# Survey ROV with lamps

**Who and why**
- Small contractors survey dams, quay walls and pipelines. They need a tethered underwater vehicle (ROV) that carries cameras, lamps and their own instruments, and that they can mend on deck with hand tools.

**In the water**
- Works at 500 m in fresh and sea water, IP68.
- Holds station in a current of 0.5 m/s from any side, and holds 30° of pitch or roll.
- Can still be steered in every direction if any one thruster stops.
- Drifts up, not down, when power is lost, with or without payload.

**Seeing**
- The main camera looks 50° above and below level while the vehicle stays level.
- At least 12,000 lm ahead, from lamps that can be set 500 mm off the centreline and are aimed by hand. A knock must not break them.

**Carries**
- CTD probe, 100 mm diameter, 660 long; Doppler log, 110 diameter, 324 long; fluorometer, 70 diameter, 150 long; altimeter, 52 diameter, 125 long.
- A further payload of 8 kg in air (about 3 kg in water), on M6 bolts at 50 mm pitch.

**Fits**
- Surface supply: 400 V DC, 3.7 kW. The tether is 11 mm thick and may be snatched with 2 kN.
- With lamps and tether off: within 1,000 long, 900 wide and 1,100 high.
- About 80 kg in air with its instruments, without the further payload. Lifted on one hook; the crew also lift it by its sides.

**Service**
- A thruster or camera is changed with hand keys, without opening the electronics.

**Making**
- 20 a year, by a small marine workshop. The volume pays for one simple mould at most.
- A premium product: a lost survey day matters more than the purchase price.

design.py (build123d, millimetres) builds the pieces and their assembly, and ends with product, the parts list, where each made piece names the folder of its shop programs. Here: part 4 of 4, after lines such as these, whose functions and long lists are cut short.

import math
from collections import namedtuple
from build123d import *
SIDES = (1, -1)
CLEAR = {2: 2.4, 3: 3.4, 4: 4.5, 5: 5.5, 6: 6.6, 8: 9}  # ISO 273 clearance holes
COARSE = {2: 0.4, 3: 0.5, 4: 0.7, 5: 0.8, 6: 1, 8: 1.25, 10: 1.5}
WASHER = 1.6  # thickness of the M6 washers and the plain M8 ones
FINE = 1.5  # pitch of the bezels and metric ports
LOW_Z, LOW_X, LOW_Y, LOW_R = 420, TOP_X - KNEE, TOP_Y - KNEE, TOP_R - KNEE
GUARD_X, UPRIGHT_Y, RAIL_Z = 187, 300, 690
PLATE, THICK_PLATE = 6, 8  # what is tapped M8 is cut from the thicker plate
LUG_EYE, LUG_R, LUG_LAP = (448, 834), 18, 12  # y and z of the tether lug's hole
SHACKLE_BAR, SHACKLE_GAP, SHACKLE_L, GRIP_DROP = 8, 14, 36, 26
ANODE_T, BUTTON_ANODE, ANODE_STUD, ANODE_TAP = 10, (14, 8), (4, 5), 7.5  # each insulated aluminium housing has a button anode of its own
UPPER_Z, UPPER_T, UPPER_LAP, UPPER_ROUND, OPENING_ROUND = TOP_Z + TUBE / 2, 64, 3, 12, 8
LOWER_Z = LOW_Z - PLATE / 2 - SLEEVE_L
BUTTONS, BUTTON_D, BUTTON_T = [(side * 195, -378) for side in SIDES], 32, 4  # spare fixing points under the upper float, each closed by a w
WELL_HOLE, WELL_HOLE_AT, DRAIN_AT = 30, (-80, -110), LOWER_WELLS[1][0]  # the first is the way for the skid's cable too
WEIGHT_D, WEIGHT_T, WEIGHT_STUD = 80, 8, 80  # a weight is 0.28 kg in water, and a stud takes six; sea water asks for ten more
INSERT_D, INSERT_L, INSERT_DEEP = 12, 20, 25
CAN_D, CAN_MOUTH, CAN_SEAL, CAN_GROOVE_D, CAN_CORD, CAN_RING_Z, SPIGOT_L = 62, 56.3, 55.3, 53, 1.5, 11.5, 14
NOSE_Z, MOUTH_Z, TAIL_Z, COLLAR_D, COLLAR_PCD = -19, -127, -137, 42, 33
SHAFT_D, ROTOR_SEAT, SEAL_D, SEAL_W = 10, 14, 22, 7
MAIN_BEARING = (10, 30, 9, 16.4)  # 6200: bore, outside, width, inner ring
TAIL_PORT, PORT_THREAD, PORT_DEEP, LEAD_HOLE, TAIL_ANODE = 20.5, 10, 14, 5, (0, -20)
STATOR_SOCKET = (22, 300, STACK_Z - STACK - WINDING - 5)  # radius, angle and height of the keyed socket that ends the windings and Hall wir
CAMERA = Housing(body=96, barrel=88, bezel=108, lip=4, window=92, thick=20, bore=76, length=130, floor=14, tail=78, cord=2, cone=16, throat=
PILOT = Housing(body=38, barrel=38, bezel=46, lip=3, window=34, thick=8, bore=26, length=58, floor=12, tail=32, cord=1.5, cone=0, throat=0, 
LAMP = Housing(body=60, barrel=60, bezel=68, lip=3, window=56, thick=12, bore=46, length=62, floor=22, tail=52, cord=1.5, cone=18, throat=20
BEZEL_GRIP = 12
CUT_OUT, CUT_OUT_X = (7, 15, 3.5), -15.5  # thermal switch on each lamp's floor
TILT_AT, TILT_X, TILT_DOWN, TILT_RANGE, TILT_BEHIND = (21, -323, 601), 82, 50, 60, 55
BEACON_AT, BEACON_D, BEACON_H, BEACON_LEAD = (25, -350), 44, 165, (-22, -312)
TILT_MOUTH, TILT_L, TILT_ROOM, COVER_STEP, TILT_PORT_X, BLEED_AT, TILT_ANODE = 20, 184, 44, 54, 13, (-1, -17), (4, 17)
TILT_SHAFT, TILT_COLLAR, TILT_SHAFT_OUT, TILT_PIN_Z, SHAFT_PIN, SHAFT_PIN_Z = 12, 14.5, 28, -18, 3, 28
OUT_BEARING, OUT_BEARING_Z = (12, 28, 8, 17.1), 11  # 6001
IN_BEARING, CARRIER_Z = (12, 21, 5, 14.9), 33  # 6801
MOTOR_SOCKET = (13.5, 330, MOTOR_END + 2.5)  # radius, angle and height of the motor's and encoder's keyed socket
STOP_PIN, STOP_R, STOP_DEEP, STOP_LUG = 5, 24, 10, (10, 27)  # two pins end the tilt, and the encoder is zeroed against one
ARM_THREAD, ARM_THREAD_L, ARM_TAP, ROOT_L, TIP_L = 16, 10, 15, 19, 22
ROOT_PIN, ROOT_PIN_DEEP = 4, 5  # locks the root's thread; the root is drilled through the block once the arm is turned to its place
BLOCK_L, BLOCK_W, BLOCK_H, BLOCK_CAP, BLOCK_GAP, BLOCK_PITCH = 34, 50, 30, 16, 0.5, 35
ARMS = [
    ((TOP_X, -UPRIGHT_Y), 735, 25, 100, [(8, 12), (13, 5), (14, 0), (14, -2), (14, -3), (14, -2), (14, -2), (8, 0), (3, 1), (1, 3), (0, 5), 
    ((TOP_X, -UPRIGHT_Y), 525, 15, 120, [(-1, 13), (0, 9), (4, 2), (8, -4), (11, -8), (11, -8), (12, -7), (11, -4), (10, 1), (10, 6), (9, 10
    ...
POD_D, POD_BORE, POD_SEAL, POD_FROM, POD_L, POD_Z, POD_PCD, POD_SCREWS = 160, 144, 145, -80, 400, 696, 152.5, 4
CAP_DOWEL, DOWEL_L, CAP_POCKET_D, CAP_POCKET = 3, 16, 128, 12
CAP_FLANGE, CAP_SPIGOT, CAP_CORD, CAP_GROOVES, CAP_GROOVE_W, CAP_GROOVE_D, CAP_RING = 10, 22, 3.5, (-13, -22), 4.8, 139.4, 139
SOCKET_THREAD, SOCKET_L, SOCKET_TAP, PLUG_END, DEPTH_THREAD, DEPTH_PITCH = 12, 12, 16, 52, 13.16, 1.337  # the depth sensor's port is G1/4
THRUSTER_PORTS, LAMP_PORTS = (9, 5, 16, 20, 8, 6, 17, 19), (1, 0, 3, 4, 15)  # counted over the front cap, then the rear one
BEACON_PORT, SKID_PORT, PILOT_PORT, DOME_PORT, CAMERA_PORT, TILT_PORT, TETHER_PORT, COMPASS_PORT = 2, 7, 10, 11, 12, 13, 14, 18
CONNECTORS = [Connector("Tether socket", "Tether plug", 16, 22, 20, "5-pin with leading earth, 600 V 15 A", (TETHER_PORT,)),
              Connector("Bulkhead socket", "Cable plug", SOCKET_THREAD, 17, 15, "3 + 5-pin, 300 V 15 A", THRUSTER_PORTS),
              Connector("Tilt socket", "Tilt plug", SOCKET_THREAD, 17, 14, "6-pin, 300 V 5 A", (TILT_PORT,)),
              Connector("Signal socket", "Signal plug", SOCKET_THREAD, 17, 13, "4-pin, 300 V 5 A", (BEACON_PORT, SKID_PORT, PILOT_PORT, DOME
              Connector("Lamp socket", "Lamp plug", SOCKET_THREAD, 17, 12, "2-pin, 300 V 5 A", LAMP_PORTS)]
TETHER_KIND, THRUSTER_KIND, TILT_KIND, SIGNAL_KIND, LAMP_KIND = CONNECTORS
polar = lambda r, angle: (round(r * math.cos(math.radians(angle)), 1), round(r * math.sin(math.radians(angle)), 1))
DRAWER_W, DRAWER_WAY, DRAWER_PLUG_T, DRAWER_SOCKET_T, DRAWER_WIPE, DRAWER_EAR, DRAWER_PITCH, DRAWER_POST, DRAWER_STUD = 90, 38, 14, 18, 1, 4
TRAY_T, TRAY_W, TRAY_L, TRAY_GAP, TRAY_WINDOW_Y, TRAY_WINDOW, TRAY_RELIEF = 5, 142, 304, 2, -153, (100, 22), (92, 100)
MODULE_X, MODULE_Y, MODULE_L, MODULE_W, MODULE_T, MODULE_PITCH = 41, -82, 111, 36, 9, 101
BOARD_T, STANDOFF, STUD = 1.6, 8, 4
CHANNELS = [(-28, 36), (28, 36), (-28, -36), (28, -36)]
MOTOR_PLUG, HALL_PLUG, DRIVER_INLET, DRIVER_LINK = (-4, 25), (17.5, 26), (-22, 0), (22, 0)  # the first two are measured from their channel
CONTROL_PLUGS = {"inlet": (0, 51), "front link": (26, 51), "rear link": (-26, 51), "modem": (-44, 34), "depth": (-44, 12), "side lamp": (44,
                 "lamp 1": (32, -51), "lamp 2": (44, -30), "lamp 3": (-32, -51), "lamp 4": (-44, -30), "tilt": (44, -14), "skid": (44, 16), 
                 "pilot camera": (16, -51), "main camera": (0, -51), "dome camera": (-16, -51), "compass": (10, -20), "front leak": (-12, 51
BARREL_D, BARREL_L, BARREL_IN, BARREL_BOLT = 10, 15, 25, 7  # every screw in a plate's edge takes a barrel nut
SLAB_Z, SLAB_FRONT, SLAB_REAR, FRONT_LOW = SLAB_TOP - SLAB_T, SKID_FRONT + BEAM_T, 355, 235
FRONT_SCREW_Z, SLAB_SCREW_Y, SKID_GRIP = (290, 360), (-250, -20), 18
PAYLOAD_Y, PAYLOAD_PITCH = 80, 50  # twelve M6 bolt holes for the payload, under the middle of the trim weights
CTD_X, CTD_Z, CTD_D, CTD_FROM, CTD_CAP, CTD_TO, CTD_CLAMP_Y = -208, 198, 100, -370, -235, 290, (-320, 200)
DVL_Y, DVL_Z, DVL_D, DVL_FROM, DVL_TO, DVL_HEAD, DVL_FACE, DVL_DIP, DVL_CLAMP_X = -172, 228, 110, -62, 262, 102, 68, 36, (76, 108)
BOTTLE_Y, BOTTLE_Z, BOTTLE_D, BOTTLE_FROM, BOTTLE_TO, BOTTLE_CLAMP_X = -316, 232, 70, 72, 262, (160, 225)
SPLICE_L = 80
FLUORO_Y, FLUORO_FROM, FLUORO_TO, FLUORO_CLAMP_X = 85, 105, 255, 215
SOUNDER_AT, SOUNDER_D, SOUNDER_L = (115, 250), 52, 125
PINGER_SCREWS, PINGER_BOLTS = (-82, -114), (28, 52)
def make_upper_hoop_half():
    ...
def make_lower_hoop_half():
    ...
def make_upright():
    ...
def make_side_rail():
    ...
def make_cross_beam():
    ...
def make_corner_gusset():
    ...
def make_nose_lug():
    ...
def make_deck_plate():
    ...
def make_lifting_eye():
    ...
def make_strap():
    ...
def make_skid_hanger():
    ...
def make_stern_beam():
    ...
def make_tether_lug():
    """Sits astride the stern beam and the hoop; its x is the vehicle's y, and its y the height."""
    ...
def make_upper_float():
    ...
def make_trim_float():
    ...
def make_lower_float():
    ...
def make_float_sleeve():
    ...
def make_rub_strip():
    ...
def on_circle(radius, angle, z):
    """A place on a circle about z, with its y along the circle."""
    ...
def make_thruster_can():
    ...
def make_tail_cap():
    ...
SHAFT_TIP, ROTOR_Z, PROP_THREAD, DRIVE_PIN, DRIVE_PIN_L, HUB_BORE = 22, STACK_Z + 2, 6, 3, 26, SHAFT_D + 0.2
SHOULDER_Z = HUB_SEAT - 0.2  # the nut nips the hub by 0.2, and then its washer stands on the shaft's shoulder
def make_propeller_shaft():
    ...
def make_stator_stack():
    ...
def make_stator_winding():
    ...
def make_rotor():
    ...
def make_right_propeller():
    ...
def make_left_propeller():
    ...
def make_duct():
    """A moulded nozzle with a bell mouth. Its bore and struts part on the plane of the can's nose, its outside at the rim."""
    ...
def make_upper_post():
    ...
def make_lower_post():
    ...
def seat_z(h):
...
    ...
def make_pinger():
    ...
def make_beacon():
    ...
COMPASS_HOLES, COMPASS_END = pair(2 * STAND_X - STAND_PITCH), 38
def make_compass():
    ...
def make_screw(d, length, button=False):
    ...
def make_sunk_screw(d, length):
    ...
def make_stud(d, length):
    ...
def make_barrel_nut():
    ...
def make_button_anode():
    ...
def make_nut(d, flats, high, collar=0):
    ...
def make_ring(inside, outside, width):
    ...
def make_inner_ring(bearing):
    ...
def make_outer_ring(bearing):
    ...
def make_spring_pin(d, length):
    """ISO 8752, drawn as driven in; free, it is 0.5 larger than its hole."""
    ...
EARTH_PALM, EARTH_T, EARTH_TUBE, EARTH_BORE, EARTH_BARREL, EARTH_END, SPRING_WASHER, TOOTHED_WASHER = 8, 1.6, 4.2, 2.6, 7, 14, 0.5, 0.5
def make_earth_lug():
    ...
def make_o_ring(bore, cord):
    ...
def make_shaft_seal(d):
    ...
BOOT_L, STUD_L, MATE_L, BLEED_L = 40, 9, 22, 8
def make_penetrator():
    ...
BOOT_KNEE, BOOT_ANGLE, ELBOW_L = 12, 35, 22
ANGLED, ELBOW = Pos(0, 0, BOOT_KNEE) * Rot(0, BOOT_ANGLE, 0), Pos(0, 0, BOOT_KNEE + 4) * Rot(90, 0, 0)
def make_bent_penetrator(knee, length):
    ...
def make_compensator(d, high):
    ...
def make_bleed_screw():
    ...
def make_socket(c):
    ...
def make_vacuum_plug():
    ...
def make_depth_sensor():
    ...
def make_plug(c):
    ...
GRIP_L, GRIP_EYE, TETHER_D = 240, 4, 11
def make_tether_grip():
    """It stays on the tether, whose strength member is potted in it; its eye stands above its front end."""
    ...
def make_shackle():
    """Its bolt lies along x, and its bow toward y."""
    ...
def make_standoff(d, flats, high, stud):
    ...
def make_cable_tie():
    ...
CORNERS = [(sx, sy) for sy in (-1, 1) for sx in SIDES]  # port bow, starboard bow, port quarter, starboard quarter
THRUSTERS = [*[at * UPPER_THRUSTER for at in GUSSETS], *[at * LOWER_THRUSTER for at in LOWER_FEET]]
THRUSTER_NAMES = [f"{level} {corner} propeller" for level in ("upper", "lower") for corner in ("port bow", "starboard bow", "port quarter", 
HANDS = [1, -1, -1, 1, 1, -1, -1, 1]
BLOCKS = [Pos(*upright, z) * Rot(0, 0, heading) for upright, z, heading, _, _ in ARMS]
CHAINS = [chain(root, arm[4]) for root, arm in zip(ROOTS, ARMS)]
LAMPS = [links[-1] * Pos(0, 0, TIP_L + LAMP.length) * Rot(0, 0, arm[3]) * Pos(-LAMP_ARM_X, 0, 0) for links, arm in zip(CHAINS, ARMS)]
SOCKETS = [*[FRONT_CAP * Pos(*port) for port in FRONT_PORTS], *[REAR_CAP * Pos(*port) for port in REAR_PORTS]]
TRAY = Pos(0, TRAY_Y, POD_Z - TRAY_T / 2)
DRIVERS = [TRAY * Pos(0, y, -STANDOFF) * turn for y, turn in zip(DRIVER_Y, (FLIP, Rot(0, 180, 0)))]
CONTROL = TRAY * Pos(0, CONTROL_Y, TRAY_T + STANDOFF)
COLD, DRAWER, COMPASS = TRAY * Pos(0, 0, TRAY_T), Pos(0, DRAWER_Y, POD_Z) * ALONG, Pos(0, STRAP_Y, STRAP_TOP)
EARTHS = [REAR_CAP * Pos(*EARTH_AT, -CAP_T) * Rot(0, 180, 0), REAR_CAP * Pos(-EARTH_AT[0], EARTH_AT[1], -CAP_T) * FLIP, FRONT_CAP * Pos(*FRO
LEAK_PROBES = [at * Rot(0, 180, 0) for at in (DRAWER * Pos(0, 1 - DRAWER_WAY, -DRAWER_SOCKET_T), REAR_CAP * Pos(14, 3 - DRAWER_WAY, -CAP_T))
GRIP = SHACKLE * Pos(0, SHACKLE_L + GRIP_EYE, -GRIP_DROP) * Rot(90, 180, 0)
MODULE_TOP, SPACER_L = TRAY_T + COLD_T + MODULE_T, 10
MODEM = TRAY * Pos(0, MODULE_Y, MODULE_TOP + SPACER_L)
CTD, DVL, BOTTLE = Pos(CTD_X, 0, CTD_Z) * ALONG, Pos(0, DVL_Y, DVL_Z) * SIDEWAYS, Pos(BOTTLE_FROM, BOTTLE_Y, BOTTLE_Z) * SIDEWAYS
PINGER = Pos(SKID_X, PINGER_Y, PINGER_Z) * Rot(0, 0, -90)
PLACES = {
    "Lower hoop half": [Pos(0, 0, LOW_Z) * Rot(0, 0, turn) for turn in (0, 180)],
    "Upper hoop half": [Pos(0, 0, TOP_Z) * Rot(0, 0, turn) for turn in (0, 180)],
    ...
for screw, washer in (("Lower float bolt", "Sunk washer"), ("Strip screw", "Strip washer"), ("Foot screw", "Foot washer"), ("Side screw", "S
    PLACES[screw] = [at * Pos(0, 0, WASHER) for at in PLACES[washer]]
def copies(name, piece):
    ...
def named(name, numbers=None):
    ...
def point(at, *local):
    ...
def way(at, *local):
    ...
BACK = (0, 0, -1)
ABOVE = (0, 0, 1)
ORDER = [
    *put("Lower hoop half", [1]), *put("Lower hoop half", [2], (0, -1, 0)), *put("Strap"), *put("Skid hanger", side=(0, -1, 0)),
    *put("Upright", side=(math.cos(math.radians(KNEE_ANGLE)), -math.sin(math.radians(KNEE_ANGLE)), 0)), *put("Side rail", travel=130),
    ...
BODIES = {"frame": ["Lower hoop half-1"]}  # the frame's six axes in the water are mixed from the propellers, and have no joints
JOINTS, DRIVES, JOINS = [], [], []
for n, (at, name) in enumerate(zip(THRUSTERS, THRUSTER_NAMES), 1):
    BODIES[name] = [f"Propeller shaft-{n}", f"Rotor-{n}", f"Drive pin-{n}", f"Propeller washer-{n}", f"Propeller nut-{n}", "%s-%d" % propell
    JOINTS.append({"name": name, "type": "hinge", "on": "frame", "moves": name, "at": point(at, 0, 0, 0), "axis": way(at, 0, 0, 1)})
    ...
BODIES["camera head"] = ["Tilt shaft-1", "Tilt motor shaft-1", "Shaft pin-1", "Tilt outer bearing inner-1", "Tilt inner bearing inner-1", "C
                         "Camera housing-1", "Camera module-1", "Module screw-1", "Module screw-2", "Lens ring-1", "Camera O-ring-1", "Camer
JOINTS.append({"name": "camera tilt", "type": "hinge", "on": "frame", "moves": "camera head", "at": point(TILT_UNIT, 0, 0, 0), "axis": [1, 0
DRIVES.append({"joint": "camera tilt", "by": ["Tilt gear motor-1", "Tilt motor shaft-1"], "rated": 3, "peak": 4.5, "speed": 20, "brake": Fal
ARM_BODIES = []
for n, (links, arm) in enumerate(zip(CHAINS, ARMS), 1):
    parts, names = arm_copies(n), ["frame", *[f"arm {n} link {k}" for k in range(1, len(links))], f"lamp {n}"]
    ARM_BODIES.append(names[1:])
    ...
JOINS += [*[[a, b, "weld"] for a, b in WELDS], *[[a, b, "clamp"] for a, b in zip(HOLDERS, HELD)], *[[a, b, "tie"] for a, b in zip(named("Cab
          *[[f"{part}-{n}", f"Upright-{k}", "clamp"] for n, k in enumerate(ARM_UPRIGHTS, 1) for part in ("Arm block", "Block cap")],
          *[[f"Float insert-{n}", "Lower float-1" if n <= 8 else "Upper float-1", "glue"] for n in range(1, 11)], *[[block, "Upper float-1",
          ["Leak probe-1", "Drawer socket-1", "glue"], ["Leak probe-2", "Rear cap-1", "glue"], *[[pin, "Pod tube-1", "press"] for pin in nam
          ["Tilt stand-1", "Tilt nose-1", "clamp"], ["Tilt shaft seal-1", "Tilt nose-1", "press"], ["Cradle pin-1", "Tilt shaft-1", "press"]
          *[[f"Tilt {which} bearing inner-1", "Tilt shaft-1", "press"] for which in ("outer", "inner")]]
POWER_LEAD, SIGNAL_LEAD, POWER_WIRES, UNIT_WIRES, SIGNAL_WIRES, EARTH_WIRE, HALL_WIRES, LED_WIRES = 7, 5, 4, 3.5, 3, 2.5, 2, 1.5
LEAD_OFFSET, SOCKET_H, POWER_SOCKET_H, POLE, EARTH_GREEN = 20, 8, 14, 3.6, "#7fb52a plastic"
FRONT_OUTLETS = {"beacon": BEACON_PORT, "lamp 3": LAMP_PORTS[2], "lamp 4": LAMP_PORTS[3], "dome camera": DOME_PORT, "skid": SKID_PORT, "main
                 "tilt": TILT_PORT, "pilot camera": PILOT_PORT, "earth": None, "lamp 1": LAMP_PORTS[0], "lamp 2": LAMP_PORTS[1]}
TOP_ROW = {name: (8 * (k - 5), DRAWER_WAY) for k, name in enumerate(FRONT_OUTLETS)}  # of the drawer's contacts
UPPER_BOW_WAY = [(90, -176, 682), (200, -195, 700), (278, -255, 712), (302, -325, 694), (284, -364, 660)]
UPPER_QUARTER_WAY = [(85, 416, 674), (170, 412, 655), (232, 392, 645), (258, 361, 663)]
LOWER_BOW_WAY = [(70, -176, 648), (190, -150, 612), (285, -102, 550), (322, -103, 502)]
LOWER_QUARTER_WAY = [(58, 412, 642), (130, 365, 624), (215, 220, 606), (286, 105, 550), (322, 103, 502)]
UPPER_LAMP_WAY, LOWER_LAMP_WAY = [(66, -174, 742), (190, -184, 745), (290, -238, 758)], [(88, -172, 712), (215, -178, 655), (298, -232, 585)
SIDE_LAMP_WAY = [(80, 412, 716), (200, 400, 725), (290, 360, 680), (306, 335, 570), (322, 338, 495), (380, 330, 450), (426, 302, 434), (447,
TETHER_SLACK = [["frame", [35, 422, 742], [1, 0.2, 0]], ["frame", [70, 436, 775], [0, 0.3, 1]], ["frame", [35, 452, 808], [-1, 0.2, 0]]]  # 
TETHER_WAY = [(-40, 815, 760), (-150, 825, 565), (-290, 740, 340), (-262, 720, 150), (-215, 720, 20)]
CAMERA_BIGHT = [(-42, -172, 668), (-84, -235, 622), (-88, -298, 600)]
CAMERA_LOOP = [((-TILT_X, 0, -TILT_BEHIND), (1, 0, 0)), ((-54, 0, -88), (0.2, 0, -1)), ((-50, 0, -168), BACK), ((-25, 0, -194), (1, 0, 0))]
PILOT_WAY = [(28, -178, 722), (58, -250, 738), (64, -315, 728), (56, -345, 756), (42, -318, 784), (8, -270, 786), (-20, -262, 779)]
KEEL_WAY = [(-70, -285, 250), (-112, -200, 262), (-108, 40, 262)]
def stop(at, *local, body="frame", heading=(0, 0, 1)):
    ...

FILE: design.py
def cable(d, *stops, finish="black rubber"):
    """A lead through stops. A stop that is a bare point lies on the frame, and there the lead halves the turn between its neighbours."""
    stops = [s if isinstance(s, list) else ["frame", list(s)] for s in stops]
    places = [Vector(s[1]) for s in stops]
    for k, s in enumerate(stops):
        if len(s) == 2:
            s.append(list(((places[k] - places[k - 1]).normalized() + (places[k + 1] - places[k]).normalized()).normalized()))
    return {"d": d, "finish": finish, "through": stops}


def sided(side, points):
    return [(side * x, y, z) for x, y, z in points]


def from_plug(port):
    return stop(SOCKETS[port], 0, 0, PLUG_END)


def into_boot(n, body="frame"):
    return stop(PLACES["Penetrator"][n], 0, 0, BOOT_L, body=body, heading=BACK)


def behind_boot(n, h, body="frame"):
    return cable(POWER_WIRES, *[stop(PLACES["Penetrator"][n], 0, 0, -z, body=body, heading=BACK) for z in (STUD_L, h.floor + 8)])


def coiled_lead(at, port_x, heights, socket, first, turns, rise=0):
    """From a penetrator to a motor's socket in a coil, which is long enough to be plugged in with the housing open."""
    radius, angle, z = socket
    last = angle + 360 * turns
    return cable(UNIT_WIRES, *[stop(at, port_x, 0, height, heading=(0, 0, math.copysign(1, z - height))) for height in heights],
                 *[stop(at * on_circle(radius, a, z + rise * (last - a) / 360), 0, 0, 0, heading=(0, 1, 0)) for a in range(first, last + 1, 45)])


def from_socket(at, aside=(0, 0)):
    return [stop(at, *aside, -z, heading=BACK) for z in (SOCKET_L, CAP_T - 6)]


def to_drawer(d, port, contact, aside=0):
    return cable(d, *[stop(SOCKETS[port], aside, 0, z, heading=BACK) for z in (-SOCKET_L, POCKET_Z)], stop(DRAWER, *contact, DRAWER_PLUG_T, heading=BACK))


def from_drawer(contact):
    return [stop(DRAWER, *contact, -DRAWER_SOCKET_T, heading=BACK)]


def at_lug(n, heading):
    return stop(EARTHS[n], EARTH_END, 0, EARTH_TUBE / 2, heading=(heading, 0, 0))


def board_socket(board, place, high=SOCKET_H, heading=BACK):
    return stop(board, *place, BOARD_T + high, heading=heading)


def control_socket(name, heading=BACK):
    return board_socket(CONTROL, CONTROL_PLUGS[name], heading=heading)


def on_channel(channel, plug):
    return [at + math.copysign(1, channel[1]) * offset for at, offset in zip(channel, plug)]


def module_end(x, end, heading):
    return stop(TRAY, x, MODULE_Y + end * MODULE_L / 2, MODULE_TOP - MODULE_T / 2, heading=(0, heading, 0))

def lamp_lead(n):
    """From the pod over the arm's block, along the arm, and in a loop into the back of the lamp."""
    links, roll, body, side = CHAINS[n], ARMS[n][3], f"lamp {n + 1}", math.copysign(1, ARMS[n][0][0])
    boot = PLACES["Angled penetrator"][n] * ANGLED
    loop = point(boot, -8, 0, BOOT_L + 26)
    if len(links) == 1:
        along = SIDE_LAMP_WAY
    else:
        ties = [[ARM_BODIES[n][k], point(links[k], *polar(LEAD_OFFSET, 180 + (roll - 180) * k / (len(links) - 4)), 0)] for k in range(1, len(links) - 3, 2)]
        along = [*sided(side, UPPER_LAMP_WAY if ARMS[n][1] > RAIL_Z else LOWER_LAMP_WAY), tuple(point(BLOCKS[n], 14, side * 20, 24)), *[tie for tie in ties if math.dist(tie[1], loop) > BOOT_L]]
    return cable(SIGNAL_LEAD, from_plug(LAMP_PORTS[n]), *along, [body, loop], stop(boot, 0, 0, BOOT_L, body=body, heading=BACK))


def led_wires(n):
    """One core goes straight to the LED, and the other by the thermal switch."""
    floor = LAMP.floor - LAMP.length
    at = lambda x, y, z, *heading: stop(LAMPS[n], x, y, floor + z, body=f"lamp {n + 1}", heading=heading)
    rising = lambda side: [at(LAMP.port + 1, side, z, *ABOVE) for z in (STUD_L - LAMP.floor, -4)]
    pole = lambda side: at(CUT_OUT_X, side * CUT_OUT[1] / 2, 2, 0, -1, 0)
    return [cable(LED_WIRES, *rising(-1), at(11, -3, 2.6, -1, 0, -0.3)), cable(LED_WIRES, *rising(1), at(11, 8, 4.5, -1, 0.5, 0), at(-9, 11.5, 4.5, -1, 0, 0), pole(1)),
            cable(LED_WIRES, pole(-1), at(-10.4, -12, 2, 1, 0, 0))]


def from_splice(k):
    return stop(BOTTLE, *polar(13, 60 * k), -SPLICE_L, heading=BACK)


def thruster_wires(n, d, plug, high, aside):
    """Inside the pod, from the nth thruster's socket to a plug of its channel: the upper thrusters have the far channels."""
    (sx, sy), far = CORNERS[n % 4], n < 4
    board, channel = DRIVERS[sy > 0], (-sy * sx * CHANNELS[1][0], CHANNELS[1][1] * (-1 if far else 1))
    under = [tuple(point(board, -sy * sx * x + aside, y, z)) for x, y, z in ((46, 52, 27), (42, 0, 36), (35, -36, 34))] if far else []
    end, port = board_socket(board, on_channel(channel, plug), high), THRUSTER_PORTS[n]
    if sy > 0:
        return [cable(d, *from_socket(SOCKETS[port], (aside, 0)), *under, end)]
    contact = (sx * (36 if far else 28) + aside, -DRAWER_WAY)
    return [to_drawer(d, port, contact, aside), cable(d, *from_drawer(contact), *under, end)]


def control_wires(start, name, *via, d=SIGNAL_WIRES):
    x, y = CONTROL_PLUGS[name]
    ahead = 14 if via else -14  # those from the drawer come straight, from ahead
    over = [tuple(point(CONTROL, x, y + ahead, 25))] if y > CONTROL_PLUGS["main camera"][1] else []
    return cable(d, *start, *via, *over, control_socket(name))


def up_window(x, side):
    """From under the front (-1) or rear (1) driver board up through the tray."""
    return [(x, WINDOW_Y + side * 85, 643), (x, WINDOW_Y + side * 24, 650), ["frame", [x, WINDOW_Y, POD_Z], [0, 0, 1]]]


WINDOW_Y = TRAY.position.Y + TRAY_WINDOW_Y
THRUSTER_WAYS = [sided(sx, ways[sy > 0]) for ways in ((UPPER_BOW_WAY, UPPER_QUARTER_WAY), (LOWER_BOW_WAY, LOWER_QUARTER_WAY)) for sx, sy in CORNERS]
CABLES = [
    cable(TETHER_D, from_plug(TETHER_PORT), *TETHER_SLACK, *[stop(GRIP, 0, 0, z) for z in (0, GRIP_L)], *TETHER_WAY[:-1], ["frame", list(TETHER_WAY[-1]), [0.4, 0, -1]], finish="#e2d21c rubber"),
    *[cable(POWER_LEAD, from_plug(port), *via, into_boot(n)) for n, (port, via) in enumerate(zip(THRUSTER_PORTS, THRUSTER_WAYS))],
    *[coiled_lead(at, TAIL_PORT, (TAIL_Z + STUD_L, MOUTH_Z + SPIGOT_L - 3), STATOR_SOCKET, 30, 0) for at in THRUSTERS],
    *[lamp_lead(n) for n in range(len(ARMS))], *[wire for n in range(len(ARMS)) for wire in led_wires(n)],
    cable(SIGNAL_LEAD, from_plug(CAMERA_PORT), *CAMERA_BIGHT, *[stop(MAIN_CAMERA, *at, body="camera head", heading=heading) for at, heading in CAMERA_LOOP], into_boot(8, "camera head")),
    cable(SIGNAL_LEAD, from_plug(DOME_PORT), (-42, -166, 720), (-95, -176, 725), into_boot(9)),
    cable(SIGNAL_LEAD, from_plug(PILOT_PORT), *PILOT_WAY, into_boot(10)),
    cable(SIGNAL_LEAD, from_plug(TILT_PORT), (48, -182, 668), (190, -205, 640), (268, -235, 606), (298, -268, 585), stop(PLACES["Elbow penetrator"][0] * ELBOW, 0, 0, ELBOW_L, heading=BACK)),
    behind_boot(8, CAMERA, "camera head"), behind_boot(9, CAMERA), behind_boot(10, PILOT),
    coiled_lead(TILT_UNIT, TILT_PORT_X, (TILT_L - STUD_L, TILT_FLOOR), MOTOR_SOCKET, 60, 1, rise=4.5),
    cable(SIGNAL_LEAD, from_plug(BEACON_PORT), (-12, -185, 772), (-36, -270, 792), *[stop(Pos(*BEACON_LEAD, z), 0, 0, 0) for z in (UPPER_Z, UPPER_Z + UPPER_T)], (-32, -335, 935),
          stop(PLACES["Beacon"][0], -BEACON_D / 2, 0, BEACON_H - 15, heading=(1, 0, 0))),
    cable(SIGNAL_LEAD, from_plug(COMPASS_PORT), (0, 404, 615), (0, 375, 545), (0, 300, 448), stop(COMPASS, 0, COMPASS_END, 11, heading=(0, -1, 0))),
    cable(POWER_LEAD, from_plug(SKID_PORT), (-10, -175, 620), (-62, -140, 530), *[stop(Pos(*WELL_HOLE_AT, z), 0, 0, 0, heading=BACK) for z in (LOW_Z, LOWER_Z - 10)],
          (-88, -170, 285), (-70, -280, 266), stop(BOTTLE, *polar(13, 120), -SPLICE_L)),
    cable(SIGNAL_LEAD, from_splice(0), (-90, -348, 232), (-150, -384, 238), (-196, -396, 216), stop(CTD, 0, 0, -CTD_FROM, heading=BACK)),
    cable(SIGNAL_LEAD, from_splice(4), (-62, -290, 220), (-90, -205, 224), stop(DVL, 0, 0, DVL_FROM)),
    cable(SIGNAL_LEAD, from_splice(1), *KEEL_WAY, (10, 82, 245), stop(PLACES["Fluorometer"][0], 0, 0, 0)),
    cable(SIGNAL_LEAD, from_splice(3), *[(x - 3, y, z - 12) for x, y, z in KEEL_WAY], (-40, 120, 214), (20, 215, 208), stop(PLACES["Altimeter"][0], -SOUNDER_D / 2, 0, -55, heading=(1, 0, 0))),
    cable(SIGNAL_LEAD, from_splice(5), *[(x - 6, y, z - 24) for x, y, z in KEEL_WAY], (-60, 130, 212), (20, 190, 212), (62, 262, 200), (78, 272, 135), stop(PINGER, 0, sum(PINGER_SCREWS) / 2 - 32, -22, heading=(0, 1, 0))),
    *[wire for n in range(len(THRUSTERS)) for wires in ((POWER_WIRES, MOTOR_PLUG, POWER_SOCKET_H, 0), (HALL_WIRES, HALL_PLUG, SOCKET_H, -3)) for wire in thruster_wires(n, *wires)],
    *[wire for name, port in FRONT_OUTLETS.items() if name != "earth" for wire in (to_drawer(SIGNAL_WIRES, port, TOP_ROW[name]), control_wires(from_drawer(TOP_ROW[name]), name))],
    *[control_wires(from_socket(at), name, (side * 53, 278, 728), (side * 53, 250, 738), (side * 46, 170, 746))
      for at, name, side in ((SOCKETS[LAMP_PORTS[4]], "side lamp", 1), (PLACES["Depth sensor"][0], "depth", -1))],
    control_wires(from_socket(SOCKETS[COMPASS_PORT]), "compass", *up_window(20, 1), (18, WINDOW_Y - 25, 740), d=HALL_WIRES),
    *[control_wires([stop(at, 0, -5, 3)], name, *up_window(3 * side, side), d=HALL_WIRES) for at, name, side in zip(LEAK_PROBES, ("front leak", "rear leak"), (-1, 1))],
    cable(SIGNAL_WIRES, *from_socket(SOCKETS[TETHER_PORT], (0, 3)), (0, 275, 755), stop(MODEM, 0, 36, 12, heading=(0, -0.5, -1))),
    *[cable(SIGNAL_WIRES, *from_socket(SOCKETS[TETHER_PORT], (-side * 2, -2)), (side * 18, 281, 745), (side * 38, 283, 729), module_end(side * MODULE_X, 1, -1)) for side in SIDES],
    cable(SIGNAL_WIRES, *from_socket(SOCKETS[TETHER_PORT], (0, -4)), (-6, 283, 741), (-13, 284, 726), module_end(-13, 1, -1)),
    cable(EARTH_WIRE, *from_socket(SOCKETS[TETHER_PORT], (1, 0)), tuple(point(EARTHS[0], EARTH_END + 20, 5, 8)), at_lug(0, -1), finish=EARTH_GREEN),
    cable(EARTH_WIRE, *from_drawer(TOP_ROW["earth"]), (24, 60, 750), (14, 200, 756), (13, 280, 750), at_lug(1, -1), finish=EARTH_GREEN),
    cable(EARTH_WIRE, at_lug(2, 1), stop(DRAWER, *TOP_ROW["earth"], DRAWER_PLUG_T, heading=BACK), finish=EARTH_GREEN),
    *[cable(POWER_WIRES, module_end(sy * MODULE_X + pole, -1, -1), ["frame", [sy * MODULE_X + pole, WINDOW_Y, 692], [0, 0, -1]], (sy * 40 + pole, WINDOW_Y + sy * 24, 660),
            (sy * 28 + pole, WINDOW_Y + sy * 58, 650), board_socket(board, (DRIVER_INLET[0] - sy * pole, DRIVER_INLET[1]), POWER_SOCKET_H))
      for sy, board in zip((-1, 1), DRIVERS) for pole in (-POLE, POLE)],
    *[cable(SIGNAL_WIRES, control_socket(name, ABOVE), (-sy * 20, WINDOW_Y - 14, 731), ["frame", [-sy * 10, WINDOW_Y, 696], [0, 0, -1]], (-sy * 8, WINDOW_Y + sy * 14, 662),
            (-sy * 16, WINDOW_Y + sy * 60, 658), board_socket(board, DRIVER_LINK)) for sy, board, name in zip((-1, 1), DRIVERS, ("front link", "rear link"))],
    cable(POWER_WIRES, module_end(-3, -1, -1), (-2, WINDOW_Y, 721), ["frame", [0, WINDOW_Y - 18, 730], [0, -1, 0]], control_socket("inlet")),
    cable(SIGNAL_WIRES, stop(MODEM, -20, -40, 12, heading=(0, -0.5, 1)), (-30, 145, 752), (-42, 112, 735), control_socket("modem")),
]


# Pieces

def thread(male, d, start, end, pitch=FINE):
    ends = [z if isinstance(z, (tuple, list)) else (0, 0, z) for z in (start, end)]
    return {"male": male, "d": d, "pitch": pitch, "from": list(ends[0]), "to": list(ends[1])}


def made(name, material, finish, **more):
    return {name: {"folder": name.lower().replace(" ", "_"), "material": material, "finish": finish, **more}}


def bought(name, what, material, finish, grams=None, **more):
    return {name: {"bought": what, "material": material, "finish": finish, **({"grams": grams} if grams else {}), **more}}


def a4(name, standard):
    return bought(name, standard, STEEL, "stainless steel")


def o_ring(name, bore, cord):
    return bought(name, f"ORING {bore:g}x{cord:g}", "rubber NBR", "black rubber")


def bearing(name, number):
    return {f"{name} {ring}": {"bought": f"BEARING {number}"} for ring in ("inner", "outer")}


def housing_threads(h):
    return [thread(True, h.body, seat_z(h) - 0.75 * h.cord, seat_z(h) - BEZEL_GRIP)]


def bezel_threads(h):
    return [thread(False, h.body, seat_z(h), seat_z(h) - BEZEL_GRIP)]


STEEL, ALLOY, POLISHED, ANODISED, BLACK, YELLOW = "stainless steel 316", "aluminium 6061-T6", "polished stainless steel", "black anodised", "black plastic", "#d9d21e"
MOTOR = "frameless brushless torque motor 54 x 45, 48 V, 350 W, 1.4 N m, 2400 rpm, Hall sensors"
ARM = "3/4 inch ball-and-socket arm with M16 x 1.5 end fittings"
GEARED = "planetary gear motor 36 mm, 24 V, 60 rpm, 3 N m, 100:1, encoder"
CTD_UNIT, DVL_UNIT, JUNCTION = "CTD probe with pump and oxygen sensor, 24 V 3 W", "Doppler velocity log 600 kHz, 24 V 6 W", "oil-filled junction bottle with moulded six-way splice"
GRIP_UNIT = "tether grip with bend restrictor and 8 mm dee shackle, for 11 mm cable, 10 kN"
FOAM_GRADE = "closed-cell subsea PVC foam, 300 kg/m3, crushes above 7 MPa"  # the floats are sized for this grade's weight, which is twice that of the shop's usual foam
PINS = {"Drive pin": (DRIVE_PIN, DRIVE_PIN_L), "Cradle pin": (CRADLE_PIN, 24), "Stop pin": (STOP_PIN, 2 * STOP_DEEP), "Shaft pin": (SHAFT_PIN, 14),
        "Root pin": (ROOT_PIN, BLOCK_H), "Cap dowel": (CAP_DOWEL, DOWEL_L)}
PORT_STUD = [thread(True, PORT_THREAD, 0, -STUD_L)]
PIECES = {
    **{k: v for name in ("Lower hoop half", "Upper hoop half", "Upright", "Side rail", "Cross beam", "Corner gusset", "Nose lug", "Deck plate", "Lifting eye", "Stern beam", "Tether lug", "Strap", "Skid hanger")
       for k, v in made(name, STEEL, POLISHED).items()},
    **{k: v for name in ("Upper float", "Lower float", "Trim float") for k, v in made(name, "foam", f"{YELLOW} paint", grade=FOAM_GRADE).items()},
    **made("Float sleeve", "acetal (POM)", BLACK),
    **made("Rub strip", "HDPE", BLACK),
    **made("Thruster can", ALLOY, ANODISED),
    **made("Tail cap", ALLOY, ANODISED),
    **made("Propeller shaft", STEEL, "stainless steel", threads=[thread(True, PROP_THREAD, SHOULDER_Z + 2, SHAFT_TIP, COARSE[PROP_THREAD])]),
    **made("Duct", "PBT-GF30", BLACK),
    **made("Right propeller", "PA12", "#a01818 plastic"),
    **made("Left propeller", "PA12", "#a01818 plastic"),
    **{k: v for name in ("Upper post", "Lower post", "Tilt stand", "Dome hanger", "Pilot hanger") for k, v in made(name, "PA12", BLACK).items()},
    **{k: v for name, h in (("Camera", CAMERA), ("Pilot", PILOT), ("Lamp", LAMP))
       for k, v in {**made(f"{name} housing", ALLOY, ANODISED, threads=housing_threads(h)), **made(f"{name} bezel", ALLOY, ANODISED, threads=bezel_threads(h)), **o_ring(f"{name} O-ring", ring_step(h), h.cord)}.items()},
    **made("Lens ring", ALLOY, "aluminium"),
    **made("Lamp reflector", ALLOY, "polished aluminium"),
    **made("Tilt nose", ALLOY, ANODISED),
    **made("Tilt cover", ALLOY, ANODISED),
    **made("Motor carrier", ALLOY, "aluminium"),
    **made("Tilt shaft", STEEL, "stainless steel"),
    **{k: v for name in ("Camera cradle", "Arm block", "Block cap", "Pod saddle", "CTD clamp", "DVL clamp", "Bottle clamp") for k, v in made(name, "acetal (POM)", BLACK).items()},
    **{k: v for name in ("Pod tube", "Front cap", "Rear cap") for k, v in made(name, ALLOY, "dark grey anodised").items()},
    **made("Cold plate", ALLOY, "aluminium"),  # with heat paste under its flange and under the converters, which isn't drawn
    **made("Tray", "aluminium 5052-H32", "aluminium"),
    **made("Driver board", "FR4", "green"),
    **made("Control board", "FR4", "green"),
    **made("Side plate", "HDPE", "#1b1c20 plastic"),
    **{k: v for name in ("Front plate", "Cross member", "Keel beam", "Skid slab") for k, v in made(name, "HDPE", f"{YELLOW} plastic").items()},
    **made("Trim weight", STEEL, "stainless steel"),
    **made("Cell guard", "aluminium 5052-H32", "#7d8a8c anodised"),
    **made("Pinger bracket", "aluminium 5052-H32", ANODISED),
    **bought("Stator stack", MOTOR, "laminated silicon steel", "steel", 430),
    **bought("Stator winding", MOTOR, "copper, potted", "copper", 90),
    **bought("Rotor", MOTOR, "steel ring with neodymium magnets", "nickel", 195),
    **bearing("Thruster bearing", 6200), **bearing("Tilt outer bearing", 6001), **bearing("Tilt inner bearing", 6801),
    **bought("Thruster shaft seal", "rotary shaft seal 10 x 22 x 7, type A, nbr", "rubber", "black rubber", 3),
    **bought("Tilt shaft seal", "rotary shaft seal 12 x 22 x 7, type A, nbr", "rubber", "black rubber", 3),
    **o_ring("Can O-ring", CAN_GROOVE_D, CAN_CORD), **o_ring("Pod O-ring", CAP_RING, CAP_CORD),
    **bought("Tilt gear motor", GEARED, "steel and zinc", "steel", 409, threads=[thread(False, 3, (x, y, 0), (x, y, -7), 0.5) for x, y in MOTOR_HOLES]),
    **bought("Tilt motor shaft", GEARED, "steel C45", "steel", 11),
    # thrusters and tilt unit are filled with oil, so that their lip seals bear no pressure; the oil isn't drawn
    **bought("Oil compensator", "oil fill plug with 4 ml compensating bellows and O-ring, M10", "stainless steel and acetal", BLACK, 28, threads=PORT_STUD),
    **bought("Penetrator", "potted cable penetrator with O-ring, M10, 600 m", "stainless steel and polyurethane", "black rubber", 20, threads=PORT_STUD),
    **bought("Angled penetrator", "potted cable penetrator with O-ring and angled boot, M10, 600 m", "stainless steel and polyurethane", "black rubber", 20, threads=PORT_STUD),
    **bought("Elbow penetrator", "potted cable penetrator with O-ring and right-angle boot, M10, 600 m", "stainless steel and polyurethane", "black rubber", 20, threads=PORT_STUD),
    # the tilt unit's 115 ml of oil change by 5.5 ml between a hot deck and 500 m; it is filled with the bleed screw uppermost
    **bought("Tilt compensator", "oil fill plug with 16 ml compensating bellows and O-ring, M10", "stainless steel and acetal", BLACK, 45, threads=PORT_STUD),
    **bought("Bleed screw", "sealing bleed screw with O-ring, M6 x 8", STEEL, "stainless steel", 5, threads=[thread(True, 6, 0, -BLEED_L, 1)]),
    **{k: v for c in CONNECTORS for k, v in {
        **bought(c.socket, f"keyed wet-mate bulkhead connector with O-ring, M{c.thread} x 1.5, {c.rating}", "stainless steel and neoprene", "stainless steel", round(c.barrel ** 2 / 7.5),
                 threads=[thread(True, c.thread, 0, -SOCKET_L), thread(True, c.barrel, 8, MATE_L, 1)]),
        **bought(c.plug, f"keyed wet-mate cable plug with locking sleeve, {c.rating}", "neoprene and acetal", "#7a1518 plastic", round(c.barrel ** 2 / 16), threads=[thread(False, c.barrel, 8, MATE_L, 1)])}.items()},
    **bought("Drawer plug", "blind-mate drawer connector, floating plug with guide pins, 12 x 15 A, 60 x 3 A and leading earth", "glass-filled polyester and brass", BLACK, 95),
    **bought("Drawer socket", "blind-mate drawer connector, socket with foot, 12 x 15 A, 60 x 3 A and leading earth", "glass-filled polyester and brass", BLACK, 115),
    **bought("Drawer post", "male-female hexagon standoff M4 x 30 + 8", "brass", "brass", 10, threads=[thread(True, 4, 0, -DRAWER_STUD, 0.7), thread(False, 4, DRAWER_POST, DRAWER_POST - 8, 0.7)]),
    **bought("Leak probe", "self-adhesive water leak probe with sponge tip, 3.3 V", "FR4 and sponge", "#2a55c8 plastic", 1),
    **bought("Thermal switch", "bimetal thermal cut-out 60 C, normally closed, self-resetting, 24 V DC 3 A", "brass and PBT", "white plastic", 1.5),
    **bought("Compass", "potted three-axis compass module, 500 m, serial, 24 V 0.3 W", "polyurethane", BLACK, 45),
    **bought("Vacuum plug", "vacuum port with check valve and sealed cap, M12 x 1.5", STEEL, "stainless steel", 28, threads=[thread(True, SOCKET_THREAD, 0, -SOCKET_L)]),
    **bought("Depth sensor", "pressure sensor 0 to 60 bar, I2C, G1/4", STEEL, "stainless steel", 35, threads=[thread(True, DEPTH_THREAD, 0, -SOCKET_L, DEPTH_PITCH)]),
    **bought("Tether grip", GRIP_UNIT, "stainless steel and polyurethane", "black rubber", 190),
    **bought("Tether shackle", GRIP_UNIT, STEEL, "stainless steel", 55),
    **bought("Shackle spacer", "nylon spacer washer 8.4 x 16 x 4", "pa66", "black nylon", 0.7),
    **bought("Camera module", "HD zoom camera block, 24 V 4 W", "aluminium, glass and plastics", BLACK, 260),
    **bought("Pilot module", "low-light board camera, 24 V 1 W", "aluminium, glass and plastics", "#1c3f9a plastic", 14),
    **bought("LED module", "LED lamp module 24 V 40 W, 4000 lm, warm white, on a metal base", "aluminium and ceramic", "#fff4d6 plastic", 7),
    **bought("Camera window", "acrylic pressure window 92 x 20", "acrylic", "clear", 158),
    **bought("Dome window", "acrylic dome window 92 x 42", "acrylic", "clear", 180),
    **bought("Pilot window", "acrylic pressure window 34 x 8, blue coated", "acrylic", "#2a55c8 clear", 9),
    **bought("Lamp window", "polycarbonate pressure window 56 x 12", "PC", "clear", 35),
    **bought("Bus converter", "isolated bus converter 400 V to 48 V, 1750 W", "potted electronics on an aluminium base", "dark grey plastic", 140),
    **bought("Service converter", "isolated DC converter 400 V to 24 V, 320 W", "potted electronics on an aluminium base", "dark grey plastic", 130),
    **bought("Tether modem", "Ethernet and video tether modem, 24 V 5 W", "electronics in a steel screen", "zinc steel", 150),
    **bought("Modem spacer", "spacer sleeve 3.2 x 6 x 10", "aluminium", "aluminium", 0.6),
    **bought("Standoff", "male-female hexagon standoff M3 x 8 + 4", "brass", "brass", 1.6, threads=[thread(True, 3, 0, -STUD, 0.5), thread(False, 3, STANDOFF, STANDOFF - 6, 0.5)]),
    **bought("Arm root", ARM, "acetal (POM)", BLACK, 8, threads=[thread(True, ARM_THREAD, 0, -ARM_THREAD_L)]),
    **bought("Arm segment", ARM, "acetal (POM)", BLACK, 7, flexible=True),
    **bought("Arm tip", ARM, "acetal (POM)", BLACK, 9, threads=[thread(True, ARM_THREAD, TIP_L, TIP_L + ARM_THREAD_L)]),
    **bought("Beacon", "acoustic transponder with strobe, 24 V 2 W", "acetal and polyurethane", BLACK, 330, threads=[thread(False, 6, 0, INSTRUMENT_TAP, 1)]),
    **bought("CTD probe", CTD_UNIT, "acetal and titanium", "#e4ecec plastic", 5600, threads=[thread(False, 5, (x, y, z), (x - INSTRUMENT_TAP, y, z), 0.8) for x, y, z in CELL_HOLES]),
    **bought("CTD end cap", CTD_UNIT, "acetal and titanium", BLACK, 1500),
    **bought("Doppler log", DVL_UNIT, "anodised aluminium", "#17171a paint", 4300),
    **bought("Doppler face", DVL_UNIT, "polyurethane", "#4a2c28 plastic", 26),
    **bought("Junction bottle", JUNCTION, "acetal", BLACK, 950),
    **bought("Junction splice", JUNCTION, "polyurethane", "#6c7a88 plastic", 190),
    **bought("Fluorometer", "fluorometer, 24 V 1 W", "titanium", "#8c9a9c paint", 900),
    **bought("Altimeter", "echo sounder altimeter 500 kHz, 24 V 2 W", "titanium and polyurethane", "#7d8f9b plastic", 500, threads=[thread(False, 6, 0, -SKID_GRIP, 1)]),
    **bought("Pinger", "acoustic pinger 37.5 kHz, 24 V 1 W", "polyurethane", BLACK, 260, threads=[thread(False, 5, (0, y, 0), (0, y, -INSTRUMENT_TAP), 0.8) for y in PINGER_SCREWS]),
    **bought("Anode", "zinc disc anode 36 x 10", "zinc", "zinc", 70),
    **bought("Button anode", "zinc button anode 14 x 8 with M4 stud", "zinc", "zinc", 9, threads=[thread(True, ANODE_STUD[0], 0, -ANODE_STUD[1], 0.7)]),
    **bought("Barrel nut", "cross dowel barrel nut M6, 10 x 15, slotted, stainless", STEEL, "stainless steel", 7.5,
             threads=[thread(False, 6, (-BARREL_D / 2, 0, -BARREL_L / 2), (BARREL_D / 2, 0, -BARREL_L / 2), 1)]),
    **bought("Float button", "nylon fender washer 6.4 x 32 x 4", "pa66", "black nylon", 3.5),
    **bought("Cap washer", "serrated lock washer DIN 6798 A, 4.3 x 8", STEEL, "stainless steel", 0.2),
    **bought("Float insert", "bonded threaded insert M6, 12 x 20", STEEL, "stainless steel", 13, threads=[thread(False, 6, 0, INSERT_L, 1)]),
    **bought("Cable tie", "cable tie 3.6 x 140, nylon, 180 N", "pa66", "black nylon", 0.6, flexible=True),
    **{k: v for name in ("Float washer", "Skid washer") for k, v in bought(name, "large or penny washer ISO7093 M8, 24 x 2", STEEL, "stainless steel", 6).items()},
    **{k: v for name in ("Strip washer", "Slab washer", "Side washer", "Propeller washer") for k, v in bought(name, "large or penny washer ISO7093 M6, 18 x 1.6", STEEL, "stainless steel", 2.8).items()},
    **{k: v for name, (d, length) in PINS.items() for k, v in bought(name, f"slotted spring pin ISO 8752 {d} x {length}, heavy duty, stainless", STEEL, "stainless steel").items()},
    **bought("Earth lug", "bare ring terminal 2.5 mm2, M4", "copper, tinned", "tin", 1.2),
    **a4("Foot washer", "ISO7089 M6"), **a4("Toe washer", "ISO7089 M6"), **a4("Sunk washer", "ISO7089 M8"), **a4("Earth washer", "DIN137 M4"),
    **{k: v for name, standard in (("Shackle nut", "ISO7040 M8"), ("Propeller nut", "ISO7040 M6"), ("Float nut", "ISO7040 M8"), ("Ring nut", "ISO7040 M5"), ("Bracket nut", "ISO7040 M6"),
                                   ("Weight nut", "ISO7040 M6"), ("Weight stud", f"ROD M6x{WEIGHT_STUD}"), ("Can screw", "ISO10642 M3x8")) for k, v in a4(name, standard).items()},
}
CAP_HEAD, BUTTON = False, True
SCREWS = {"Anode screw": (6, 16, CAP_HEAD), "Upper float bolt": (8, 80, BUTTON), "Lower float bolt": (8, 100, CAP_HEAD), "Strip screw": (6, 30, BUTTON), "Duct screw": (3, 10, CAP_HEAD),
          "Foot screw": (6, 16, CAP_HEAD), "Ring screw": (5, 25, CAP_HEAD), "Module screw": (3, 8, CAP_HEAD), "Pilot screw": (2, 6, CAP_HEAD), "Motor screw": (3, 16, CAP_HEAD),
          "Carrier screw": (3, 12, CAP_HEAD), "Cradle screw": (6, 30, CAP_HEAD), "Beacon screw": (6, 20, CAP_HEAD), "Block screw": (6, 30, CAP_HEAD), "Cap screw": (4, 20, CAP_HEAD),
          "Earth screw": (4, 10, CAP_HEAD), "Flange screw": (5, 16, CAP_HEAD), "Tray screw": (4, 12, BUTTON),
          "Converter screw": (3, 14, CAP_HEAD), "Modem screw": (3, 25, CAP_HEAD), "Board screw": (3, 6, CAP_HEAD), "Saddle screw": (6, 20, CAP_HEAD),
          "Clamp screw": (6, 30, CAP_HEAD), "Slab screw": (6, 30, BUTTON), "Beam screw": (6, 50, BUTTON), "Side screw": (6, 55, BUTTON), "Toe screw": (6, 40, BUTTON), "Skid bolt": (8, 30, BUTTON),
          "Shackle bolt": (8, 45, CAP_HEAD), "Compass screw": (6, 10, CAP_HEAD), "Button screw": (6, 20, BUTTON), "Drawer screw": (4, 10, CAP_HEAD), "Socket screw": (3, 8, CAP_HEAD),
          "Guard screw": (5, 12, BUTTON), "Pinger screw": (5, 16, BUTTON), "Bracket screw": (6, 35, BUTTON)}
for name, (d, length, button) in SCREWS.items():
    PIECES.update(a4(name, f"{'ISO7380' if button else 'ISO4762'} M{d}x{length}"))

if __name__ == "__main__":
    screws = lambda name: copies(name, make_screw(*SCREWS[name]))
    assembly = Compound(children=[
        *copies("Lower hoop half", make_lower_hoop_half()),  # Lower hoop half
        *copies("Upper hoop half", make_upper_hoop_half()),  # Upper hoop half
        *copies("Upright", make_upright()),  # Upright
        *copies("Side rail", make_side_rail()),  # Side rail
        *copies("Cross beam", make_cross_beam()),  # Cross beam
        *copies("Corner gusset", make_corner_gusset()),  # Corner gusset
        *copies("Nose lug", make_nose_lug()),  # Nose lug
        *copies("Deck plate", make_deck_plate()),  # Deck plate
        *copies("Lifting eye", make_lifting_eye()),  # Lifting eye
        *copies("Stern beam", make_stern_beam()),  # Stern beam
        *copies("Tether lug", make_tether_lug()),  # Tether lug
        *copies("Strap", make_strap()),  # Strap
        *copies("Skid hanger", make_skid_hanger()),  # Skid hanger
        *copies("Cable tie", make_cable_tie()),  # Cable tie
        *copies("Anode", make_ring(CLEAR[6], 36, ANODE_T)),  # Anode
        *screws("Anode screw"),  # Anode screw
        *copies("Button anode", make_button_anode()),  # Button anode
        *copies("Compass", make_compass()),  # Compass
        *screws("Compass screw"),  # Compass screw
        *copies("Tether grip", make_tether_grip()),  # Tether grip
        *copies("Tether shackle", make_shackle()),  # Tether shackle
        *copies("Shackle spacer", make_ring(8.4, 16, (SHACKLE_GAP - PLATE) / 2)),  # Shackle spacer
        *screws("Shackle bolt"),  # Shackle bolt
        *copies("Shackle nut", make_nut(8, 13, 6.8, 2.4)),  # Shackle nut
        *copies("Upper float", make_upper_float()),  # Upper float
        *copies("Trim float", make_trim_float()),  # Trim float
        *copies("Lower float", make_lower_float()),  # Lower float
        *copies("Float sleeve", make_float_sleeve()),  # Float sleeve
        *copies("Float washer", make_ring(8.4, 24, 2)),  # Float washer
        *screws("Upper float bolt"),  # Upper float bolt
        *copies("Sunk washer", make_ring(8.4, 16, WASHER)),  # Sunk washer
        *screws("Lower float bolt"),  # Lower float bolt
        *copies("Float nut", make_nut(8, 13, 6.8, 2.4)),  # Float nut
        *copies("Rub strip", make_rub_strip()),  # Rub strip
        *copies("Float insert", make_ring(6, INSERT_D, INSERT_L)),  # Float insert
        *copies("Float button", make_ring(6.4, BUTTON_D, BUTTON_T)),  # Float button
        *screws("Button screw"),  # Button screw
        *copies("Weight stud", make_stud(6, WEIGHT_STUD)),  # Weight stud
        *copies("Trim weight", make_trim_weight()),  # Trim weight
        *copies("Weight nut", make_nut(6, 10, 5.2, 1.8)),  # Weight nut
        *copies("Strip washer", make_ring(6.4, 18, WASHER)),  # Strip washer
        *screws("Strip screw"),  # Strip screw
        *copies("Thruster can", make_thruster_can()),  # Thruster can
        *copies("Stator stack", make_stator_stack()),  # Stator stack
        *copies("Stator winding", make_stator_winding()),  # Stator winding
        *copies("Rotor", make_rotor()),  # Rotor
        *copies("Propeller shaft", make_propeller_shaft()),  # Propeller shaft
        *copies("Thruster bearing inner", make_inner_ring(MAIN_BEARING)),  # Thruster bearing inner
        *copies("Thruster bearing outer", make_outer_ring(MAIN_BEARING)),  # Thruster bearing outer
        *copies("Thruster shaft seal", make_shaft_seal(SHAFT_D)),  # Thruster shaft seal
        *copies("Tail cap", make_tail_cap()),  # Tail cap
        *copies("Can O-ring", make_o_ring(CAN_GROOVE_D, CAN_CORD)),  # Can O-ring
        *copies("Can screw", make_sunk_screw(3, 8)),  # Can screw
        *copies("Oil compensator", make_compensator(20, 36)),  # Oil compensator
        *copies("Penetrator", make_penetrator()),  # Penetrator
        *copies("Duct", make_duct()),  # Duct
        *screws("Duct screw"),  # Duct screw

        *copies("Drive pin", make_spring_pin(*PINS["Drive pin"])),  # Drive pin
        *copies("Right propeller", make_right_propeller()),  # Right propeller
        *copies("Left propeller", make_left_propeller()),  # Left propeller
        *copies("Propeller washer", make_ring(6.4, 18, WASHER)),  # Propeller washer
        *copies("Propeller nut", make_nut(6, 10, 5.2, 1.8)),  # Propeller nut
        *copies("Upper post", make_upper_post()),  # Upper post
        *copies("Lower post", make_lower_post()),  # Lower post
        *copies("Tilt stand", make_tilt_stand()),  # Tilt stand
        *copies("Dome hanger", make_dome_hanger()),  # Dome hanger
        *copies("Pilot hanger", make_pilot_hanger()),  # Pilot hanger
        *copies("Foot washer", make_ring(6.4, 12, WASHER)),  # Foot washer
        *screws("Foot screw"),  # Foot screw
        *screws("Ring screw"),  # Ring screw
        *copies("Ring nut", make_nut(5, 8, 4.7, 1.5)),  # Ring nut
        *copies("Camera housing", make_camera_housing()),  # Camera housing
        *copies("Camera module", make_camera_module(CAMERA, 42, 42)),  # Camera module
        *screws("Module screw"),  # Module screw
        *copies("Lens ring", make_lens_ring()),  # Lens ring
        *copies("Camera O-ring", make_o_ring(ring_step(CAMERA), CAMERA.cord)),  # Camera O-ring
        *copies("Camera window", make_window(CAMERA)),  # Camera window
        *copies("Dome window", make_dome()),  # Dome window
        *copies("Camera bezel", make_camera_bezel()),  # Camera bezel
        *copies("Pilot housing", make_pilot_housing()),  # Pilot housing
        *copies("Pilot module", make_camera_module(PILOT, 13, 13)),  # Pilot module
        *screws("Pilot screw"),  # Pilot screw
        *copies("Pilot O-ring", make_o_ring(ring_step(PILOT), PILOT.cord)),  # Pilot O-ring
        *copies("Pilot window", make_window(PILOT)),  # Pilot window
        *copies("Pilot bezel", make_pilot_bezel()),  # Pilot bezel
        *copies("Tilt nose", make_tilt_nose()),  # Tilt nose
        *copies("Tilt cover", make_tilt_cover()),  # Tilt cover
        *copies("Motor carrier", make_motor_carrier()),  # Motor carrier
        *copies("Tilt shaft", make_tilt_shaft()),  # Tilt shaft
        *copies("Tilt gear motor", make_gear_motor()),  # Tilt gear motor
        *copies("Tilt motor shaft", make_gear_motor_shaft()),  # Tilt motor shaft
        *screws("Motor screw"),  # Motor screw
        *screws("Carrier screw"),  # Carrier screw
        *copies("Shaft pin", make_spring_pin(*PINS["Shaft pin"])),  # Shaft pin
        *copies("Elbow penetrator", make_bent_penetrator(ELBOW, ELBOW_L)),  # Elbow penetrator
        *copies("Tilt compensator", make_compensator(26, 50)),  # Tilt compensator
        *copies("Bleed screw", make_bleed_screw()),  # Bleed screw
        *copies("Tilt outer bearing inner", make_inner_ring(OUT_BEARING)),  # Tilt outer bearing inner
        *copies("Tilt outer bearing outer", make_outer_ring(OUT_BEARING)),  # Tilt outer bearing outer
        *copies("Tilt inner bearing inner", make_inner_ring(IN_BEARING)),  # Tilt inner bearing inner
        *copies("Tilt inner bearing outer", make_outer_ring(IN_BEARING)),  # Tilt inner bearing outer
        *copies("Tilt shaft seal", make_shaft_seal(TILT_SHAFT)),  # Tilt shaft seal
        *copies("Stop pin", make_spring_pin(*PINS["Stop pin"])),  # Stop pin
        *copies("Camera cradle", make_camera_cradle()),  # Camera cradle
        *copies("Cradle pin", make_spring_pin(*PINS["Cradle pin"])),  # Cradle pin
        *screws("Cradle screw"),  # Cradle screw
        *copies("Beacon", make_beacon()),  # Beacon
        *screws("Beacon screw"),  # Beacon screw
        *copies("Arm block", make_arm_block()),  # Arm block
        *copies("Block cap", make_block_cap()),  # Block cap
        *screws("Block screw"),  # Block screw
        *copies("Arm root", make_arm_root()),  # Arm root
        *copies("Root pin", make_spring_pin(*PINS["Root pin"])),  # Root pin
        *copies("Arm segment", make_arm_segment()),  # Arm segment
        *copies("Arm tip", make_arm_tip()),  # Arm tip
        *copies("Lamp housing", make_lamp_housing()),  # Lamp housing
        *copies("LED module", make_led_module()),  # LED module
        *copies("Thermal switch", make_thermal_switch()),  # Thermal switch
        *copies("Lamp reflector", make_lamp_reflector()),  # Lamp reflector
        *copies("Lamp O-ring", make_o_ring(ring_step(LAMP), LAMP.cord)),  # Lamp O-ring
        *copies("Lamp window", make_window(LAMP)),  # Lamp window
        *copies("Lamp bezel", make_lamp_bezel()),  # Lamp bezel
        *copies("Angled penetrator", make_bent_penetrator(ANGLED, BOOT_L)),  # Angled penetrator
        *copies("Pod tube", make_pod_tube()),  # Pod tube
        *copies("Front cap", make_front_cap()),  # Front cap
        *copies("Rear cap", make_rear_cap()),  # Rear cap
        *copies("Pod O-ring", make_o_ring(CAP_RING, CAP_CORD)),  # Pod O-ring
        *copies("Cap dowel", make_spring_pin(*PINS["Cap dowel"])),  # Cap dowel
        *copies("Cap washer", make_ring(4.3, 8, TOOTHED_WASHER)),  # Cap washer
        *screws("Cap screw"),  # Cap screw
        *copies("Tether socket", make_socket(TETHER_KIND)),  # Tether socket
        *copies("Tether plug", make_plug(TETHER_KIND)),  # Tether plug
        *copies("Bulkhead socket", make_socket(THRUSTER_KIND)),  # Bulkhead socket
        *copies("Cable plug", make_plug(THRUSTER_KIND)),  # Cable plug
        *copies("Tilt socket", make_socket(TILT_KIND)),  # Tilt socket
        *copies("Tilt plug", make_plug(TILT_KIND)),  # Tilt plug
        *copies("Signal socket", make_socket(SIGNAL_KIND)),  # Signal socket
        *copies("Signal plug", make_plug(SIGNAL_KIND)),  # Signal plug
        *copies("Lamp socket", make_socket(LAMP_KIND)),  # Lamp socket
        *copies("Lamp plug", make_plug(LAMP_KIND)),  # Lamp plug
        *copies("Drawer post", make_standoff(4, 7, DRAWER_POST, DRAWER_STUD)),  # Drawer post
        *copies("Drawer plug", make_drawer_plug()),  # Drawer plug
        *screws("Drawer screw"),  # Drawer screw
        *copies("Drawer socket", make_drawer_socket()),  # Drawer socket
        *screws("Socket screw"),  # Socket screw
        *copies("Leak probe", make_leak_probe()),  # Leak probe
        *copies("Vacuum plug", make_vacuum_plug()),  # Vacuum plug
        *copies("Depth sensor", make_depth_sensor()),  # Depth sensor
        *copies("Earth lug", make_earth_lug()),  # Earth lug
        *copies("Earth washer", make_ring(4.3, 9, SPRING_WASHER)),  # Earth washer
        *screws("Earth screw"),  # Earth screw
        *copies("Cold plate", make_cold_plate()),  # Cold plate
        *screws("Flange screw"),  # Flange screw
        *copies("Tray", make_tray()),  # Tray
        *screws("Tray screw"),  # Tray screw
        *copies("Bus converter", make_converter()),  # Bus converter
        *copies("Service converter", make_converter()),  # Service converter
        *screws("Converter screw"),  # Converter screw
        *copies("Modem spacer", make_ring(3.2, 6, SPACER_L)),  # Modem spacer
        *copies("Tether modem", make_modem()),  # Tether modem
        *screws("Modem screw"),  # Modem screw
        *copies("Standoff", make_standoff(3, 5.5, STANDOFF, STUD)),  # Standoff
        *copies("Driver board", make_driver_board()),  # Driver board
        *copies("Control board", make_control_board()),  # Control board
        *screws("Board screw"),  # Board screw
        *copies("Pod saddle", make_pod_saddle()),  # Pod saddle
        *screws("Saddle screw"),  # Saddle screw
        *screws("Clamp screw"),  # Clamp screw
        *copies("Side plate", make_side_plate()),  # Side plate
        *copies("Front plate", make_front_plate()),  # Front plate
        *copies("Cross member", make_cross_member()),  # Cross member
        *copies("Keel beam", make_keel_beam()),  # Keel beam
        *copies("Skid slab", make_skid_slab()),  # Skid slab
        *copies("Barrel nut", make_barrel_nut()),  # Barrel nut
        *copies("Slab washer", make_ring(6.4, 18, WASHER)),  # Slab washer
        *screws("Slab screw"),  # Slab screw
        *screws("Beam screw"),  # Beam screw
        *copies("Toe washer", make_ring(6.4, 12, WASHER)),  # Toe washer
        *screws("Toe screw"),  # Toe screw
        *copies("Side washer", make_ring(6.4, 18, WASHER)),  # Side washer
        *screws("Side screw"),  # Side screw
        *copies("Skid washer", make_ring(8.4, 24, 2)),  # Skid washer
        *screws("Skid bolt"),  # Skid bolt
        *copies("CTD clamp", make_ctd_clamp()),  # CTD clamp
        *copies("DVL clamp", make_dvl_clamp()),  # DVL clamp
        *copies("Bottle clamp", make_bottle_clamp()),  # Bottle clamp
        *copies("CTD probe", make_ctd_probe()),  # CTD probe
        *copies("CTD end cap", make_ctd_end_cap()),  # CTD end cap
        *copies("Cell guard", make_cell_guard()),  # Cell guard
        *screws("Guard screw"),  # Guard screw
        *copies("Doppler log", make_doppler_log()),  # Doppler log
        *copies("Doppler face", make_doppler_face()),  # Doppler face
        *copies("Junction bottle", make_bottle(BOTTLE_TO - BOTTLE_FROM)),  # Junction bottle
        *copies("Junction splice", make_splice()),  # Junction splice
        *copies("Fluorometer", make_bottle(FLUORO_TO - FLUORO_FROM)),  # Fluorometer
        *copies("Altimeter", make_altimeter()),  # Altimeter
        *copies("Pinger bracket", make_pinger_bracket()),  # Pinger bracket
        *copies("Pinger", make_pinger()),  # Pinger
        *screws("Pinger screw"),  # Pinger screw
        *screws("Bracket screw"),  # Bracket screw
        *copies("Bracket nut", make_nut(6, 10, 5.2, 1.8)),  # Bracket nut
    ])

    spin = lambda turns: {name: 360 * turns * hand for name, hand in zip(THRUSTER_NAMES, HANDS)}
    product = {
        "name": "Underwater ROV with eight thrusters, four lamp arms and an instrument skid",
        "yearly": 20,
        "balances": True,  # it swims
        "pieces": PIECES,
        "bodies": BODIES,
        "joins": JOINS,
        "joints": JOINTS,
        "stops": [{"joint": "camera tilt", "at": angle, "between": ["Camera cradle-1", pin]} for angle, pin in zip((TILT_UP, TILT_LOW), named("Stop pin"))],
        "drives": DRIVES,
        "tools": [{"on": "Skid slab-1", "at": [0, PAYLOAD_Y, SLAB_Z], "payload_kg": 8}],  # on the skid, an estimate
        "cables": CABLES,
        "order": ORDER,
        "show": [{"light": True, "seconds": 0.5},
                 {"move": {**spin(4), "camera tilt": -TILT_DOWN}, "seconds": 1.5},
                 {"move": {**spin(10), "camera tilt": TILT_UP}, "seconds": 2, "steady": True},
                 {"move": {**spin(2), "camera tilt": 0}, "seconds": 2}],
        "spec": {"grams": 80000, "depth_m": 500, "volts": 400, "watts": 3700, "ip": 68,
                 "loads": [{"on": "Tether lug-1", "newtons": 2000, "way": [0, 0.83, 0.56], "at": [0, *LUG_EYE]},  # a snatch on the tether
                           {"on": "Thruster can-1", "newtons": 150, "way": way(THRUSTERS[0], 0, 0, 1), "at": point(THRUSTERS[0], 0, 0, NOSE_Z)}]},  # rated thrust
    }
